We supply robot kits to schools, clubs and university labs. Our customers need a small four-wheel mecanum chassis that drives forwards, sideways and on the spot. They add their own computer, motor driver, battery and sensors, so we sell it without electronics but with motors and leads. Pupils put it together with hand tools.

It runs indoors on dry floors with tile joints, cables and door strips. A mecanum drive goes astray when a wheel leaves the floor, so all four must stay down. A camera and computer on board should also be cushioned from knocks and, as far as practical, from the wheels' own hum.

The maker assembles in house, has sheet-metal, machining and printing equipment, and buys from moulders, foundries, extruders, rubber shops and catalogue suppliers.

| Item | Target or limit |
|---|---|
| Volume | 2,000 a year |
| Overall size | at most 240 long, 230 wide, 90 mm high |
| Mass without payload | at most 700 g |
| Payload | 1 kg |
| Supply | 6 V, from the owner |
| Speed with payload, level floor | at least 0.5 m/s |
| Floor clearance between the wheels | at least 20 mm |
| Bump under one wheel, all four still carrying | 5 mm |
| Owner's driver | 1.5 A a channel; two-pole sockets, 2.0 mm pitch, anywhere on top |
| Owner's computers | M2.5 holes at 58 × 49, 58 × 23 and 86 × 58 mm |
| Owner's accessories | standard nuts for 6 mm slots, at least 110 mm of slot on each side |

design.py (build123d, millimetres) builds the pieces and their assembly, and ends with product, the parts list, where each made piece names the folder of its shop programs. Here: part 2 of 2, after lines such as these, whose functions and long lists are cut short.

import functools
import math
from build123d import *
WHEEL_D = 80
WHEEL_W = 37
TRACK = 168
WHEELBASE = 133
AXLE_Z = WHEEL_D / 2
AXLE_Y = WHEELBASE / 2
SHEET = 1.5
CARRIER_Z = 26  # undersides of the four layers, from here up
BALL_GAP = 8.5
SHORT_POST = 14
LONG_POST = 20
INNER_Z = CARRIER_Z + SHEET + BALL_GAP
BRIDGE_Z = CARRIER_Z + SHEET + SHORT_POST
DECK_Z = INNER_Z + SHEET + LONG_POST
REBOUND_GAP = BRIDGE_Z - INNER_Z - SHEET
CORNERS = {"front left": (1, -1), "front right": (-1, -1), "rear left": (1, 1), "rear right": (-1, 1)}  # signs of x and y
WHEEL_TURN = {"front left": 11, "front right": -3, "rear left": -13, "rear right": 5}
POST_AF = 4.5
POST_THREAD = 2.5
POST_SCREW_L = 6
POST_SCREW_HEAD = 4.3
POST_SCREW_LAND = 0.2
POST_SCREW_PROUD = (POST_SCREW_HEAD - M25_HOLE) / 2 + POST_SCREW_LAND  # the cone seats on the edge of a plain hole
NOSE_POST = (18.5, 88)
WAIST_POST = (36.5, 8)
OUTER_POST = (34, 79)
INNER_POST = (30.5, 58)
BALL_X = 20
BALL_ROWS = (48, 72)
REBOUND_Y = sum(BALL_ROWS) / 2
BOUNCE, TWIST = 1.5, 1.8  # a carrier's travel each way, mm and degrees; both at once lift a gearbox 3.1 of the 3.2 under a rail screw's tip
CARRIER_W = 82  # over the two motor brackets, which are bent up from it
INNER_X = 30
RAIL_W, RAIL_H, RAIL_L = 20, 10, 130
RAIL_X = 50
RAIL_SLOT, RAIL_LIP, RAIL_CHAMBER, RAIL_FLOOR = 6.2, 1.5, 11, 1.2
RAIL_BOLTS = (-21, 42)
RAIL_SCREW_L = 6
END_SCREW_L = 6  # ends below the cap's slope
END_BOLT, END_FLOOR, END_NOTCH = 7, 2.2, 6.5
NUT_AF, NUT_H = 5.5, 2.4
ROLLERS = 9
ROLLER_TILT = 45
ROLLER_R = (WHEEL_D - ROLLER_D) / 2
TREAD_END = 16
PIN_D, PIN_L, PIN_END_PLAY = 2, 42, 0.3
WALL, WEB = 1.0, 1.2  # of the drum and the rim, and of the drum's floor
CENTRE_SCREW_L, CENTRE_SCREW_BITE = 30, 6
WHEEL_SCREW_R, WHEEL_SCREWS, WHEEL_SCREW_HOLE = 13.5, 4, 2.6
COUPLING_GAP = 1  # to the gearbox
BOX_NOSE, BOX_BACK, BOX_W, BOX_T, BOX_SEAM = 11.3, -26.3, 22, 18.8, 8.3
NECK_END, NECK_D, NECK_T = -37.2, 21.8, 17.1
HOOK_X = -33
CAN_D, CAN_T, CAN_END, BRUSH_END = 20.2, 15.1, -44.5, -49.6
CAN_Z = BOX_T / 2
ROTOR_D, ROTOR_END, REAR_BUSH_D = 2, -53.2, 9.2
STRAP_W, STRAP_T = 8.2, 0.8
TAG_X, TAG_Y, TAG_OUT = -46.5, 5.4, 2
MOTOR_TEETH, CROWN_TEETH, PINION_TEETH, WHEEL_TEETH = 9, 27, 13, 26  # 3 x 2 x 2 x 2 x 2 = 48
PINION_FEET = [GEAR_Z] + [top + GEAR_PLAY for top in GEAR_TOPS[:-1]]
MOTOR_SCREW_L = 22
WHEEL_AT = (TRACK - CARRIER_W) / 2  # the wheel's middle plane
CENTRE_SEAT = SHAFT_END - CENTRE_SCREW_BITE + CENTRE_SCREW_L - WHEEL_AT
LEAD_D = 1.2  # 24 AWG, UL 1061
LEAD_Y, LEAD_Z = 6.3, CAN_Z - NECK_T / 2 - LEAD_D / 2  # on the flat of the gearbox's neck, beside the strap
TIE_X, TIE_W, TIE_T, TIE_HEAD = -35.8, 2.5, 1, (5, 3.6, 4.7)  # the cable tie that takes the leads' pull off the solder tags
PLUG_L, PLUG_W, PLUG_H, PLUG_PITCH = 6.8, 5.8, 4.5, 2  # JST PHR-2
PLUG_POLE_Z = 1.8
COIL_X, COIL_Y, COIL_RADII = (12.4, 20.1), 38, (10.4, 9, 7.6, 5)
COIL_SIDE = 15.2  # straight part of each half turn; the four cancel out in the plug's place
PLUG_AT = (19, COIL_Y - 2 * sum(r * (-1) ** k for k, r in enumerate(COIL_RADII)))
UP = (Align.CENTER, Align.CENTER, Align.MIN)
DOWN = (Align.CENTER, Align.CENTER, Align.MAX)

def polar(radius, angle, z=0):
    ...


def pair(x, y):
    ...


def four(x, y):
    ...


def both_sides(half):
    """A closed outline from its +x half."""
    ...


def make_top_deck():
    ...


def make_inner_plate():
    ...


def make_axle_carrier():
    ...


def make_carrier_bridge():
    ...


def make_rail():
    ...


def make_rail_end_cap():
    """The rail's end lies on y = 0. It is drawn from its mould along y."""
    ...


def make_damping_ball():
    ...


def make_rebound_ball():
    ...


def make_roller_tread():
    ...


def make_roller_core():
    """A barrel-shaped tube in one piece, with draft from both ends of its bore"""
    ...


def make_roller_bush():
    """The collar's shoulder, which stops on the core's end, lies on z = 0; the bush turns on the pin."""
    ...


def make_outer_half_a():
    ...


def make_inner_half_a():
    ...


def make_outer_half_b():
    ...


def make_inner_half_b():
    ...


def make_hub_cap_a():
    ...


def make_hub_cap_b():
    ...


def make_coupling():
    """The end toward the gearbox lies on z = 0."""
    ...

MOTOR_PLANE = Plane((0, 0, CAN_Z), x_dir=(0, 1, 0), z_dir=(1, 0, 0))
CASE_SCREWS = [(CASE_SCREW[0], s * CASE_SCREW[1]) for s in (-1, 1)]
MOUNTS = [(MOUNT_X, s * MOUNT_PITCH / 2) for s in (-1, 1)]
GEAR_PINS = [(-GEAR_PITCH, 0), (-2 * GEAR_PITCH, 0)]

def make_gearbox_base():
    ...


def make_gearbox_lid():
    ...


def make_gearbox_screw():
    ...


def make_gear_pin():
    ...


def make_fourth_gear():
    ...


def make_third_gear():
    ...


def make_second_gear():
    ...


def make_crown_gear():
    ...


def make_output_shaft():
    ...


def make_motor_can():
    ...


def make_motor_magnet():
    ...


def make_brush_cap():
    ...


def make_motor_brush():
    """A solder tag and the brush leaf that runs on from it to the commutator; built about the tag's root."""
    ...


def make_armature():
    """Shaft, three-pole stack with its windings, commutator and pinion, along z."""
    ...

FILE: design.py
def make_motor_strap():
    back, inside = BRUSH_END - 0.4, NECK_T / 2
    with BuildPart() as strap:
        with BuildSketch(Plane.XY.offset(CAN_Z + inside), Plane.XY.offset(CAN_Z - inside - STRAP_T)) as arms:
            with Locations((back, 0)):
                Rectangle(NECK_END - back, STRAP_W, align=(Align.MIN, Align.CENTER))
            with Locations((HOOK_X, 0)):
                RectangleRounded(10, 11, 0.5)
                Rectangle(3, 5.2, mode=Mode.SUBTRACT)
            fillet([v for v in arms.vertices() if v.X > back + 1 and abs(abs(v.Y) - STRAP_W / 2) < 0.01], 0.85)  # flares into the hook's eye
        extrude(amount=STRAP_T)
        with Locations(MOTOR_PLANE.offset(back)):
            Box(STRAP_W, NECK_T + 2 * STRAP_T, 1.4, align=DOWN)
            Cone(5.8, 7.7, 1.7, align=DOWN)
            Cylinder(6, BRUSH_END - back, align=UP)
            Cylinder(REAR_BUSH_D / 2, 6, mode=Mode.SUBTRACT)
    return strap.part


def make_motor_plug():
    """The leads enter at x = 0; the two crimp contacts are left out"""
    with BuildPart() as plug:
        with Locations((-PLUG_L / 2, 0)):
            Box(PLUG_L, PLUG_W, PLUG_H - 0.8, align=UP)
            Box(PLUG_L, 1.2, PLUG_H, align=UP)  # key
        with Locations(*[Plane((0, s * PLUG_PITCH / 2, PLUG_POLE_Z), z_dir=(1, 0, 0)) for s in (-1, 1)]):
            Cylinder(0.75, 6, mode=Mode.SUBTRACT)
            Cylinder(0.35, 2 * PLUG_L, mode=Mode.SUBTRACT)
    return plug.part


# ================================================================ Standard parts
def make_cable_tie():
    """Drawn tight round the gearbox's neck, the strap and both leads, with its tail cut off; the motor's axis is z."""
    under = CAN_Z - LEAD_Z + LEAD_D / 2
    with BuildPart() as tie:
        with BuildSketch():
            for more, mode in ((TIE_T, Mode.ADD), (0, Mode.SUBTRACT)):
                radius, top, foot = NECK_D / 2 + more, NECK_T / 2 + STRAP_T + more, -under - more
                crest, flank = Vector(math.sqrt(radius**2 - top**2), top), polar(radius, -38)
                with BuildSketch(mode=mode):
                    with BuildLine():
                        Line((0, top), crest)
                        ThreePointArc(crest, (radius, 0), flank)
                        Polyline(flank, (LEAD_Y + 0.35 + 0.45 * more, foot), (0, foot))
                        mirror(about=Plane.YZ)
                    make_face()
        extrude(amount=TIE_W / 2, both=True, dir=(0, 0, 1))
        with Locations((0, -under)):
            Box(*TIE_HEAD, align=(Align.CENTER, Align.MAX, Align.CENTER))
    return tie.part


def cap_screw(length):
    """ISO 4762 M3."""
    with BuildPart() as screw:
        Cylinder(5.5 / 2, 3, align=UP)
        chamfer(screw.edges().sort_by(Axis.Z)[-1], 0.3)
        Cylinder(3 / 2, length, align=DOWN)
        chamfer(screw.edges().sort_by(Axis.Z)[0], 0.35)
        with BuildSketch(Plane.XY.offset(3)):
            RegularPolygon(2.5 / 2, 6, major_radius=False)
        extrude(amount=-1.6, mode=Mode.SUBTRACT)
    return screw.part


def make_motor_screw():
    return cap_screw(MOTOR_SCREW_L)


def make_rail_screw():
    return cap_screw(RAIL_SCREW_L)


def make_end_cap_screw():
    return cap_screw(END_SCREW_L)


def make_nut():
    """ISO 4032 M3."""
    with BuildPart() as nut:
        Cylinder(3.2, NUT_H, align=UP)
        chamfer(nut.edges().filter_by(GeomType.CIRCLE), 0.4)
        with BuildSketch():
            RegularPolygon(NUT_AF / 2, 6, major_radius=False, rotation=30)
        extrude(amount=NUT_H, mode=Mode.INTERSECT)
        Cylinder(3 / 2, NUT_H, align=UP, mode=Mode.SUBTRACT)
    return nut.part


def cross_recess(top, across, depth):
    with BuildPart() as recess:
        for plane in (Plane.XZ, Plane.YZ):
            with BuildSketch(plane):
                Polygon(*both_sides([(0.4, top - depth), (across / 2, top)]), align=None)
            extrude(amount=0.25, both=True)
    return recess.part


def tapping_screw(d, length, head_d, head_h):
    with BuildPart() as screw:
        with BuildSketch(Plane.XZ) as section:
            Polygon((0, -length), (0.1 * d, -length), (d / 2, 0.8 * d - length), (d / 2, 0), (head_d / 2, 0), (head_d / 2, head_h), (0, head_h), align=None)
            fillet(section.vertices().group_by(Axis.Y)[-1].sort_by(Axis.X)[-1], head_h / 2)
        revolve(axis=Axis.Z)
        add(cross_recess(head_h, 0.55 * head_d, 0.65 * head_h), mode=Mode.SUBTRACT)
    return screw.part


def make_centre_screw():
    return tapping_screw(2.5, CENTRE_SCREW_L, 4.8, 2.07)


def make_wheel_screw():
    return tapping_screw(2.2, 9.5, 4.2, 1.83)


def make_standoff_screw():
    """Small-head countersunk M2.5; the top of the head lies on z = 0."""
    cone = POST_SCREW_LAND + (POST_SCREW_HEAD - POST_THREAD) / 2
    with BuildPart() as screw:
        with BuildSketch(Plane.XZ):
            Polygon((0, 0), (0, -POST_SCREW_L), (POST_THREAD / 2 - 0.3, -POST_SCREW_L), (POST_THREAD / 2, 0.3 - POST_SCREW_L), (POST_THREAD / 2, -cone),
                    (POST_SCREW_HEAD / 2, -POST_SCREW_LAND), (POST_SCREW_HEAD / 2, 0), align=None)
        revolve(axis=Axis.Z)
        add(cross_recess(0, 2.6, 1.1), mode=Mode.SUBTRACT)
    return screw.part


def standoff(length):
    with BuildPart() as post:
        Cylinder(0.59 * POST_AF, length, align=UP)
        chamfer(post.edges().filter_by(GeomType.CIRCLE), 0.09 * POST_AF)
        with BuildSketch():
            RegularPolygon(POST_AF / 2, 6, major_radius=False, rotation=30)
        extrude(amount=length, mode=Mode.INTERSECT)
        Cylinder(POST_THREAD / 2, length, align=UP, mode=Mode.SUBTRACT)
    return post.part


def make_long_standoff():
    return standoff(LONG_POST)


def make_short_standoff():
    return standoff(SHORT_POST)


def make_roller_pin():
    with BuildPart() as pin:
        Cylinder(PIN_D / 2, PIN_L, align=UP)
        chamfer(pin.edges().filter_by(GeomType.CIRCLE), 0.2)
    return pin.part


# ================================================================ Places
FLIP = Rot(180, 0, 0)
ENDS = {"front": Rot(0, 0, 180), "rear": Rot(0, 0, 0)}
HAND = {corner: -x * y for corner, (x, y) in CORNERS.items()}  # 1: hand A, -1: hand B
UNIT = {corner: Plane((x * CARRIER_W / 2, y * AXLE_Y, AXLE_Z), x_dir=(0, y, 0), z_dir=(x, 0, 0)).location for corner, (x, y) in CORNERS.items()}
SHAFT = {corner: UNIT[corner] * Rot(0, 0, WHEEL_TURN[corner]) for corner in CORNERS}
WHEEL = {corner: SHAFT[corner] * Pos(0, 0, WHEEL_AT) for corner in CORNERS}
ROLLER = {corner: [WHEEL[corner] * Rot(0, 0, 360 * k / ROLLERS) * Pos(ROLLER_R, 0, 0) * Rot(HAND[corner] * (ROLLER_TILT - 90), 0, 0) for k in range(ROLLERS)] for corner in CORNERS}
STAGE = WHEEL_TEETH / PINION_TEETH
STEP_GEAR = {corner: [UNIT[corner] * Pos(*GEAR_PINS[k % 2], PINION_FEET[k]) * Rot(0, 0, 180 * (k < 2) + WHEEL_TURN[corner] * (-STAGE) ** (k + 1)) for k in range(3)] for corner in CORNERS}
CROWN = {corner: UNIT[corner] * Pos(*GEAR_PINS[1]) * Rot(0, 0, 180 + WHEEL_TURN[corner] * STAGE**4) for corner in CORNERS}
ARMATURE = {corner: UNIT[corner] * MOTOR_PLANE.location * Rot(0, 0, 270 + WHEEL_TURN[corner] * STAGE**4 * CROWN_TEETH / MOTOR_TEETH) for corner in CORNERS}
BRUSH = {corner: [UNIT[corner] * Pos(TAG_X, s * TAG_Y, CAN_Z - CAN_T / 2) * Rot(0, 0, 90 - 90 * s) for s in (-1, 1)] for corner in CORNERS}
PLUG = {corner: Pos(x * PLUG_AT[0], y * PLUG_AT[1], INNER_Z + SHEET) * Rot(0, 0, 90 - 90 * x) for corner, (x, y) in CORNERS.items()}
LONG_POSTS = [Pos(x, y, INNER_Z + SHEET) for x, y in four(*NOSE_POST) + four(*WAIST_POST)]
SHORT_POSTS = [end * Pos(x, y, CARRIER_Z + SHEET) for end in ENDS.values() for x, y in pair(*OUTER_POST) + pair(*INNER_POST)]
RAIL_BOLT = [Pos(x, y, DECK_Z) for x in (-RAIL_X, RAIL_X) for y in RAIL_BOLTS]
RAIL_END = [Pos(x, 0, DECK_Z + SHEET) * end * Pos(0, RAIL_L / 2, 0) for x in (-RAIL_X, RAIL_X) for end in ENDS.values()]


def hand(sign):
    return [WHEEL[corner] for corner in CORNERS if HAND[corner] == sign]


if __name__ == "__main__":
    units = list(UNIT.values())
    rollers = [place for wheel in ROLLER.values() for place in wheel]
    screw_out = SHEET + POST_SCREW_PROUD

    def copies(piece, places):
        return [place * piece for place in places]

    assembly = Compound(children=[
        Pos(0, 0, INNER_Z) * make_inner_plate(),  # Inner plate-1
        Pos(0, 0, DECK_Z) * make_top_deck(),  # Top deck-1
        *copies(make_axle_carrier(), [end * Pos(0, AXLE_Y, CARRIER_Z) for end in ENDS.values()]),  # Axle carrier
        *copies(make_carrier_bridge(), [end * Pos(0, AXLE_Y, BRIDGE_Z) for end in ENDS.values()]),  # Carrier bridge
        *copies(make_damping_ball(), [end * Pos(x, y, INNER_Z - BALL_GAP / 2) for end in ENDS.values() for row in BALL_ROWS for x, y in pair(BALL_X, row)]),  # Damping ball
        *copies(make_rebound_ball(), [end * Pos(0, REBOUND_Y, BRIDGE_Z - REBOUND_GAP / 2) for end in ENDS.values()]),  # Rebound ball
        *copies(make_long_standoff(), LONG_POSTS),  # Long standoff
        *copies(make_short_standoff(), SHORT_POSTS),  # Short standoff
        *copies(make_standoff_screw(), [post * FLIP * Pos(0, 0, screw_out) for post in LONG_POSTS + SHORT_POSTS]
                + [post * Pos(0, 0, LONG_POST + screw_out) for post in LONG_POSTS] + [post * Pos(0, 0, SHORT_POST + screw_out) for post in SHORT_POSTS]),  # Standoff screw
        *copies(make_rail(), [Pos(x, 0, DECK_Z + SHEET) for x in (-RAIL_X, RAIL_X)]),  # Rail
        *copies(make_rail_end_cap(), RAIL_END),  # Rail end cap
        *copies(make_rail_screw(), [bolt * Pos(0, 0, SHEET + RAIL_FLOOR) for bolt in RAIL_BOLT]),  # Rail screw
        *copies(make_end_cap_screw(), [end * Pos(0, END_BOLT, -SHEET) * FLIP for end in RAIL_END]),  # End cap screw
        *copies(make_nut(), [bolt * FLIP for bolt in RAIL_BOLT] + [end * Pos(0, END_BOLT, END_FLOOR) for end in RAIL_END]),  # Nut
        *copies(make_gearbox_base(), units),  # Gearbox base
        *copies(make_gearbox_lid(), units),  # Gearbox lid
        *copies(make_gearbox_screw(), [unit * Pos(x, y, BOX_T - 2) for unit in units for x, y in CASE_SCREWS]),  # Gearbox screw
        *copies(make_gear_pin(), [unit * Pos(x, y, CAN_Z) for unit in units for x, y in GEAR_PINS]),  # Gear pin
        *copies(make_fourth_gear(), [train[0] for train in STEP_GEAR.values()]),  # Fourth gear
        *copies(make_third_gear(), [train[1] for train in STEP_GEAR.values()]),  # Third gear
        *copies(make_second_gear(), [train[2] for train in STEP_GEAR.values()]),  # Second gear
        *copies(make_crown_gear(), CROWN.values()),  # Crown gear
        *copies(make_output_shaft(), SHAFT.values()),  # Output shaft
        *copies(make_motor_can(), units),  # Motor can
        *copies(make_motor_magnet(), [unit * Pos(0, 0, CAN_Z) * Rot(turn, 0, 0) * Pos(0, 0, -CAN_Z) for unit in units for turn in (0, 180)]),  # Motor magnet
        *copies(make_brush_cap(), units),  # Brush cap
        *copies(make_motor_brush(), [place for two in BRUSH.values() for place in two]),  # Motor brush
        *copies(make_armature(), ARMATURE.values()),  # Armature
        *copies(make_motor_strap(), units),  # Motor strap
        *copies(make_motor_screw(), [unit * Pos(x, y, BOX_T) for unit in units for x, y in MOUNTS]),  # Motor screw
        *copies(make_cable_tie(), [unit * MOTOR_PLANE.offset(TIE_X).location for unit in units]),  # Cable tie
        *copies(make_motor_plug(), PLUG.values()),  # Motor plug
        *copies(make_coupling(), [shaft * Pos(0, 0, BOX_T + COUPLING_GAP) for shaft in SHAFT.values()]),  # Coupling
        *copies(make_inner_half_a(), [wheel * FLIP for wheel in hand(1)]),  # Inner half A
        *copies(make_inner_half_b(), [wheel * FLIP for wheel in hand(-1)]),  # Inner half B
        *copies(make_outer_half_a(), hand(1)),  # Outer half A
        *copies(make_outer_half_b(), hand(-1)),  # Outer half B
        *copies(make_hub_cap_a(), hand(1)),  # Hub cap A
        *copies(make_hub_cap_b(), hand(-1)),  # Hub cap B
        *copies(make_wheel_screw(), [wheel * FLIP * Pos(polar(WHEEL_SCREW_R, 360 * k / WHEEL_SCREWS, WEB)) for wheel in WHEEL.values() for k in range(WHEEL_SCREWS)]),  # Wheel screw
        *copies(make_centre_screw(), [wheel * Pos(0, 0, CENTRE_SEAT) for wheel in WHEEL.values()]),  # Centre screw
        *copies(make_roller_tread(), rollers),  # Roller tread
        *copies(make_roller_core(), rollers),  # Roller core
        *copies(make_roller_bush(), [roller * end * Pos(0, 0, TREAD_END) for roller in rollers for end in (Rot(0, 0, 0), FLIP)]),  # Roller bush
        *copies(make_roller_pin(), [roller * Pos(0, 0, -PIN_L / 2) for roller in rollers]),  # Roller pin
    ])

    def named(piece, first, count=1):
        return [f"{piece}-{first + k}" for k in range(count)]

    def nth(piece, index, each=1):
        """The copies that belong to the index-th wheel, roller or axle."""
        return named(piece, index * each + 1, each)

    def at(place, *point):
        return list((place * Pos(*point)).position)

    def way(place, *direction):
        return list((place * Pos(*direction)).position - place.position)

    def put(names, direction=None, travel=None):
        return {"put": names} | ({"from": list(direction), "travel": travel} if direction else {})

    def tapped(d, pitch, start, end, male=False):
        return {"male": male, "d": d, "pitch": pitch, "from": list(start), "to": list(end)}

    def made(folder, material, finish, **more):
        return {"folder": folder, "material": material, "finish": finish, **more}

    def in_motor(material, finish, grams, **more):
        return {"bought": "TT gear motor with 48:1 gearbox, 6-9 V, 190 rpm and 0.16 A at 6 V, shaft on both sides", "material": material, "finish": finish, "grams": grams, **more}

    def post(length, grams):
        return {"bought": f"hexagon standoff M2.5 x {length}, female-female, {POST_AF} across flats, brass", "material": "brass", "finish": "brass", "grams": grams,
                "threads": [tapped(POST_THREAD, 0.45, (0, 0, end), (0, 0, length / 2)) for end in (0, length)]}

    plate, black, yellow = "aluminium 5052-H32", "black anodised", "#ffc61e plastic"
    pieces = {
        "Inner plate": made("inner_plate", plate, black),
        "Top deck": made("top_deck", plate, black),
        "Axle carrier": made("axle_carrier", plate, black),
        "Carrier bridge": made("carrier_bridge", plate, black),
        "Rail": made("rail", "aluminium 6063-T6", black),
        "Rail end cap": made("rail_end_cap", "ABS", "#2c2a2a plastic"),
        "Damping ball": made("damping_ball", "silicone", "black rubber"),  # both kinds of ball are 50 Shore A
        "Rebound ball": made("rebound_ball", "silicone", "black rubber"),
        "Coupling": made("coupling", "PA6", "#a8866a plastic"),
        "Inner half A": made("inner_half_a", "ABS", yellow),
        "Inner half B": made("inner_half_b", "ABS", yellow),
        "Outer half A": made("outer_half_a", "ABS", yellow),
        "Outer half B": made("outer_half_b", "ABS", yellow),
        "Hub cap A": made("hub_cap_a", "ABS", "#18181b plastic"),
        "Hub cap B": made("hub_cap_b", "ABS", "#18181b plastic"),
        "Roller tread": made("roller_tread", "TPE", "black rubber"),  # a styrenic grade of 60 Shore A, which bonds to PP
        "Roller core": made("roller_core", "PP", "black plastic"),
        "Roller bush": made("roller_bush", "PA6", "white plastic"),
        "Roller pin": {"bought": f"ISO2338 {PIN_D}x{PIN_L}"},  # a plain pin of that form, longer than the standard's own range
        "Long standoff": post(LONG_POST, 2.1),
        "Short standoff": post(SHORT_POST, 1.5),
        "Standoff screw": {"bought": f"small-head countersunk screw M2.5 x {POST_SCREW_L}, cross recess, with locking patch", "material": "steel", "finish": "blackened steel", "grams": 0.25,
                           "threads": [tapped(POST_THREAD, 0.45, (0, 0, -1.1), (0, 0, -POST_SCREW_L), male=True)]},
        "Motor screw": {"bought": f"ISO4762 M3x{MOTOR_SCREW_L}", "finish": "blackened steel"},  # a DIN 912 stock length, 1.7 through the tapped bracket; clamps the gearbox with 240 N at most
        "Rail screw": {"bought": f"ISO4762 M3x{RAIL_SCREW_L}", "finish": "blackened steel"},
        "End cap screw": {"bought": f"ISO4762 M3x{END_SCREW_L}", "finish": "blackened steel"},
        "Nut": {"bought": "ISO4032 M3", "finish": "blackened steel"},  # all M3 screws take a locking varnish that is safe on ABS
        "Cable tie": {"bought": f"cable tie {TIE_W} x 100, nylon, 80 N", "material": "pa66", "finish": "natural white nylon", "grams": 0.3, "flexible": True},
        "Wheel screw": {"bought": "TAPPING 2.2x9.5"},
        "Centre screw": {"bought": f"TAPPING 2.5x{CENTRE_SCREW_L}", "finish": "blackened steel"},
        "Gearbox base": in_motor("ABS", "#f7d82a plastic", 2.8),
        "Gearbox lid": in_motor("ABS", "#f7d82a plastic", 3.3),
        "Gearbox screw": in_motor("steel", "zinc steel", 0.3),
        "Gear pin": in_motor("steel", "steel", 0.25),
        "Fourth gear": in_motor("acetal (POM)", "white plastic", 0.2),
        "Third gear": in_motor("acetal (POM)", "white plastic", 0.2),
        "Second gear": in_motor("acetal (POM)", "white plastic", 0.25),
        "Crown gear": in_motor("acetal (POM)", "white plastic", 0.3),
        "Output shaft": in_motor("PA6", "#e6d8c6 plastic", 0.9),
        "Motor can": in_motor("steel", "zinc steel", 6.5),
        "Motor magnet": in_motor("ferrite", "dark grey plastic", 2.3),
        "Brush cap": in_motor("PA6", "black plastic", 0.9),
        "Motor brush": in_motor("phosphor bronze", "copper", 0.05, flexible=True),
        "Armature": in_motor("steel", "steel", 6.5),
        "Motor strap": in_motor("PVC", "clear", 0.6, flexible=True),
        "Motor plug": {"bought": "JST PHR-2-BK keyed plug, 2 poles, 2 A, on the motor's leads", "material": "PA6", "finish": "black plastic", "grams": 0.2},
    }

    bodies, joints, couples, joins, springs, drives, cables, wheels = {"frame": ["Inner plate-1"]}, [], [], [], [], [], [], []
    aside, onto_carrier, onto_shafts = [], {end: [] for end in ENDS}, []
    up, down, across = (0, 0, 1), (0, 0, -1), [1, 0, 0]

    # Each carrier bounces and rolls on its five balls
    # Its travel ends on rubber: upward on the rims inside its four damping balls, downward on those inside its rebound ball.
    # The balls also let it pitch, shift and yaw (2 degrees at rated torque, 4.5 until the inner standoffs meet their notches): the joint keeps bounce and roll only
    for n, end in enumerate(ENDS):
        carrier, bridge, balls, rebound = f"Axle carrier-{n + 1}", f"Carrier bridge-{n + 1}", nth("Damping ball", n, 4), f"Rebound ball-{n + 1}"
        bodies[f"{end} carrier"] = [carrier, bridge, *nth("Short standoff", n, 4), *nth("Standoff screw", 2 + n, 4), *nth("Standoff screw", 6 + n, 4)]
        joints.append({"name": f"{end} carrier", "type": "turn-slide", "on": "frame", "moves": f"{end} carrier", "at": at(ENDS[end], 0, REBOUND_Y, INNER_Z), "axis": up, "about": [0, 1, 0],
                       "range": {"slide": [-BOUNCE, BOUNCE], "turn": [-TWIST, TWIST]}, "lifted": True})
        for name, (x, y) in zip(balls, [p for row in BALL_ROWS for p in pair(BALL_X, row)]):
            springs.append({"copy": name, "from": ["frame", at(ENDS[end], x, y, INNER_Z)], "to": [f"{end} carrier", at(ENDS[end], x, y, INNER_Z - BALL_GAP)]})
        springs.append({"copy": rebound, "from": ["frame", at(ENDS[end], 0, REBOUND_Y, BRIDGE_Z - REBOUND_GAP)], "to": [f"{end} carrier", at(ENDS[end], 0, REBOUND_Y, BRIDGE_Z)]})
        joins += [[name, other, "snap"] for name in balls for other in (carrier, "Inner plate-1")] + [[rebound, other, "snap"] for other in (bridge, "Inner plate-1")]

    for n, corner in enumerate(CORNERS):
        unit, end, side, out = UNIT[corner], corner.split()[0], CORNERS[corner][0], way(UNIT[corner], 0, 0, 1)
        carrier, wheel = f"{end} carrier", f"{corner} wheel"
        kind = f"{'A' if HAND[corner] > 0 else 'B'}-{n // 2 + 1}"
        inner, outer, cap = f"Inner half {kind}", f"Outer half {kind}", f"Hub cap {kind}"
        (shaft,), (coupling,), (centre,), (crown,), (armature,), (plug,) = (nth(piece, n) for piece in ("Output shaft", "Coupling", "Centre screw", "Crown gear", "Armature", "Motor plug"))
        case = [name for piece, each in (("Gearbox base", 1), ("Gearbox lid", 1), ("Gearbox screw", 2), ("Gear pin", 2), ("Motor can", 1), ("Motor magnet", 2), ("Brush cap", 1), ("Motor brush", 2), ("Motor strap", 1))
                for name in nth(piece, n, each)]
        (tie,) = nth("Cable tie", n)
        bodies[carrier] += [*case, *nth("Motor screw", n, 2), tie]
        joins.append([tie, case[0], "tie"])
        bodies[wheel] = [inner, outer, cap, shaft, coupling, centre, *nth("Wheel screw", n, WHEEL_SCREWS), *nth("Roller pin", n, ROLLERS)]
        joins += [[coupling, other, "press"] for other in (shaft, inner)]
        joints.append({"name": wheel, "type": "hinge", "on": carrier, "moves": wheel, "at": at(WHEEL[corner], 0, 0, 0), "axis": across})
        drives.append({"joint": wheel, "by": [case[0], shaft], "rated": 0.02, "peak": 0.08, "speed": 190 * 6})
        wheels.append([wheel, *nth("Roller tread", n, ROLLERS)])

        # The gear train, from the output shaft back to the armature.
        gears = [f"{rank} gear-{n + 1}" for rank in ("Fourth", "Third", "Second", "Crown")]
        last_joint, last_gear = wheel, shaft
        for k, (gear, place) in enumerate(zip(gears, STEP_GEAR[corner] + [CROWN[corner]])):
            name = f"{corner} gear {len(gears) - k}"
            bodies[name] = [gear]
            joints.append({"name": name, "type": "hinge", "on": carrier, "moves": name, "at": at(place, 0, 0, 0), "axis": across})
            couples.append({"follows": name, "drive": last_joint, "ratio": -STAGE, "between": [gear, last_gear]})
            last_joint, last_gear = name, gear
        name = f"{corner} armature"
        bodies[name] = [armature]
        joints.append({"name": name, "type": "hinge", "on": carrier, "moves": name, "at": at(unit, BOX_BACK, 0, CAN_Z), "axis": way(unit, side, 0, 0)})
        couples.append({"follows": name, "drive": last_joint, "ratio": CROWN_TEETH / MOTOR_TEETH, "between": [armature, crown], "unit": True})

        pins_in, rollers_on = [], []
        for k, place in enumerate(ROLLER[corner]):
            name, i, axis, back = f"{corner} roller {k + 1}", n * ROLLERS + k, way(place, 0, 0, 1), way(place, 0, 0, -1)
            (tread,), (core,), (pin,), bushes = nth("Roller tread", i), nth("Roller core", i), nth("Roller pin", i), nth("Roller bush", i, 2)
            bodies[name] = [tread, core, *bushes]
            joints.append({"name": name, "type": "hinge", "on": wheel, "moves": name, "at": at(place, 0, 0, 0), "axis": axis})
            joins += [[tread, core, "overmould"], *[[bush, core, "press"] for bush in bushes]]
            moulded_on = put([tread]) | {"in_place": "poured"}  # injected round the core
            aside.append({"group": name, "steps": [put([core]), moulded_on, put(bushes[:1], axis, 5), put(bushes[1:], back, 5)]})
            pins_in.append(put([pin], axis, 10))
            rollers_on.append(put([f"@{name}"], axis, 50))
        aside.append({"group": wheel, "steps": [put([inner]), *pins_in, *rollers_on, put([outer], out, 25), put([cap], out, 20), put(nth("Wheel screw", n, WHEEL_SCREWS), way(unit, 0, 0, -1), 30)]})
        onto_carrier[end] += [put(case + gears + [shaft, armature], out, 15), put(nth("Motor screw", n, 2), out, 25), put([tie]) | {"in_place": "tied"}]
        onto_shafts += [put([coupling], out, 12), put([f"@{wheel}"], out, 25), put([centre], out, 45)]
        joins.append([plug, "Inner plate-1", "rests"])  # on its leads, until the owner plugs it into a driver

        # Each lead runs from its tag under the tie, crosses to the inner plate in a loose bow and lies there in a flat coil round its plug.
        x, y = CORNERS[corner]
        for s, brush in zip((-1, 1), BRUSH[corner]):
            tag = at(brush, 0, 0, 0.5 - TAG_OUT)
            high = tag[2] > AXLE_Z
            lane, lying, pole = 1 if high else -1, INNER_Z + SHEET + LEAD_D / 2 + 0.1, INNER_Z + SHEET + PLUG_POLE_Z
            beside, run = lane * (LEAD_D / 2 + 0.05), COIL_Y
            coil = [(INNER_X - 2, run + beside, pole, -1, 0)]
            for k, radius in enumerate(COIL_RADII):
                turn, middle = (-1) ** k, COIL_X[k % 2]
                coil += [(middle, run + turn * beside, lying, -turn, 0), *[(middle - turn * (radius + beside), run - turn * (radius + along), lying, 0, -turn) for along in (0, COIL_SIDE)]]
                run -= turn * (2 * radius + COIL_SIDE)
                coil.append((middle, run - turn * beside, lying, turn, 0))
            coil[-1] = (PLUG_AT[0] - 1, PLUG_AT[1] + lane * PLUG_PITCH / 2, pole, -1, 0)
            cables.append({"d": LEAD_D, "finish": "black plastic" if high else "red plastic",
                           "through": [[carrier, tag, [0, y, 0]], *[[carrier, at(unit, TIE_X + along, s * LEAD_Y, LEAD_Z), [0, y, 0]] for along in (-TIE_W, TIE_W / 2)],
                                       *[["frame", [x * u, y * v, z], [x * du, y * dv, 0]] for u, v, z, du, dv in coil]]})

    order = aside + [{"group": f"{end} axle", "steps": [put([f"Axle carrier-{n + 1}"]), *onto_carrier[end], put(nth("Short standoff", n, 4), up, 30), put(nth("Standoff screw", 2 + n, 4), down, 8),
                                                        put(nth("Damping ball", n, 4), up, 30)]} for n, end in enumerate(ENDS)]
    order += [{"group": "deck", "steps": [put(["Top deck-1"]), put(named("Rail", 1, 2), up, 12), put(named("Rail screw", 1, 4), up, 20), put(named("Nut", 1, 4), down, 8),
                                          *[put([f"Rail end cap-{k + 1}"], way(place, 0, 1, 0), 20) for k, place in enumerate(RAIL_END)],
                                          put(named("Nut", 5, 4), up, 12), put(named("End cap screw", 1, 4), down, 12)]},
              put(["Inner plate-1"]), put(named("Rebound ball", 1, 2), up, 12), put(named("Long standoff", 1, 8), up, 10), put(named("Standoff screw", 1, 8), down, 8),
              *[put([f"@{end} axle"], down, 30) for end in ENDS], put(named("Carrier bridge", 1, 2), up, 20), put(named("Standoff screw", 25, 8), up, 8),
              put(named("Motor plug", 1, 4), up, 25), put(["@deck"], up, 15), put(named("Standoff screw", 17, 8), up, 8), *onto_shafts]

    def twist(angle):
        return {"front carrier.turn": angle, "rear carrier.turn": -angle}

    def spin_rollers(angle):
        return {f"{corner} roller {k + 1}": HAND[corner] * angle for corner in CORNERS for k in range(ROLLERS)}

    product = {
        "name": "Mecanum robot chassis with damped axles",
        "yearly": 2000,
        "pieces": pieces,
        "bodies": bodies,
        "joins": joins,
        "joints": joints,
        "couples": couples,
        "springs": springs,
        "drives": drives,
        "rolls": {"along": [0, -1, 0], "wheels": wheels},
        "tools": [{"on": "Top deck-1", "at": [0, 0, DECK_Z + SHEET], "payload_kg": 1}],
        "carries": [{"on": ["Rail-1", "Rail-2"], "newtons": 10}],
        # The chassis is sold without battery, drivers, switch or sensors: its wiring ends at four plugs.
        # Motor rail: the owner's 6 to 9 V supply, behind the owner's switch and 5 A slow fuse; at 6 V it gives 0.64 A without load and 4.8 A with all four stalled.
        # Each motor: one H-bridge on the owner's board that limits to 1.5 A, its keyed 2 A plug, a red and a black 24 AWG lead, the two brush tags.
        # There are no brakes or encoders; the bridge brakes by shorting the leads.
        "cables": cables,
        "order": order,
        "show": [{"move": {"roll": 250}, "seconds": 2}, {"move": twist(TWIST) | spin_rollers(180), "seconds": 0.6}, {"move": twist(-TWIST) | spin_rollers(-180), "seconds": 0.8},
                 {"move": twist(0) | spin_rollers(0), "seconds": 0.6}, {"move": {"roll": 0}, "seconds": 2}],
        "spec": {"size": [TRACK + WHEEL_W, WHEELBASE + WHEEL_D, WHEEL_D], "grams": 630, "volts": 6},
    }
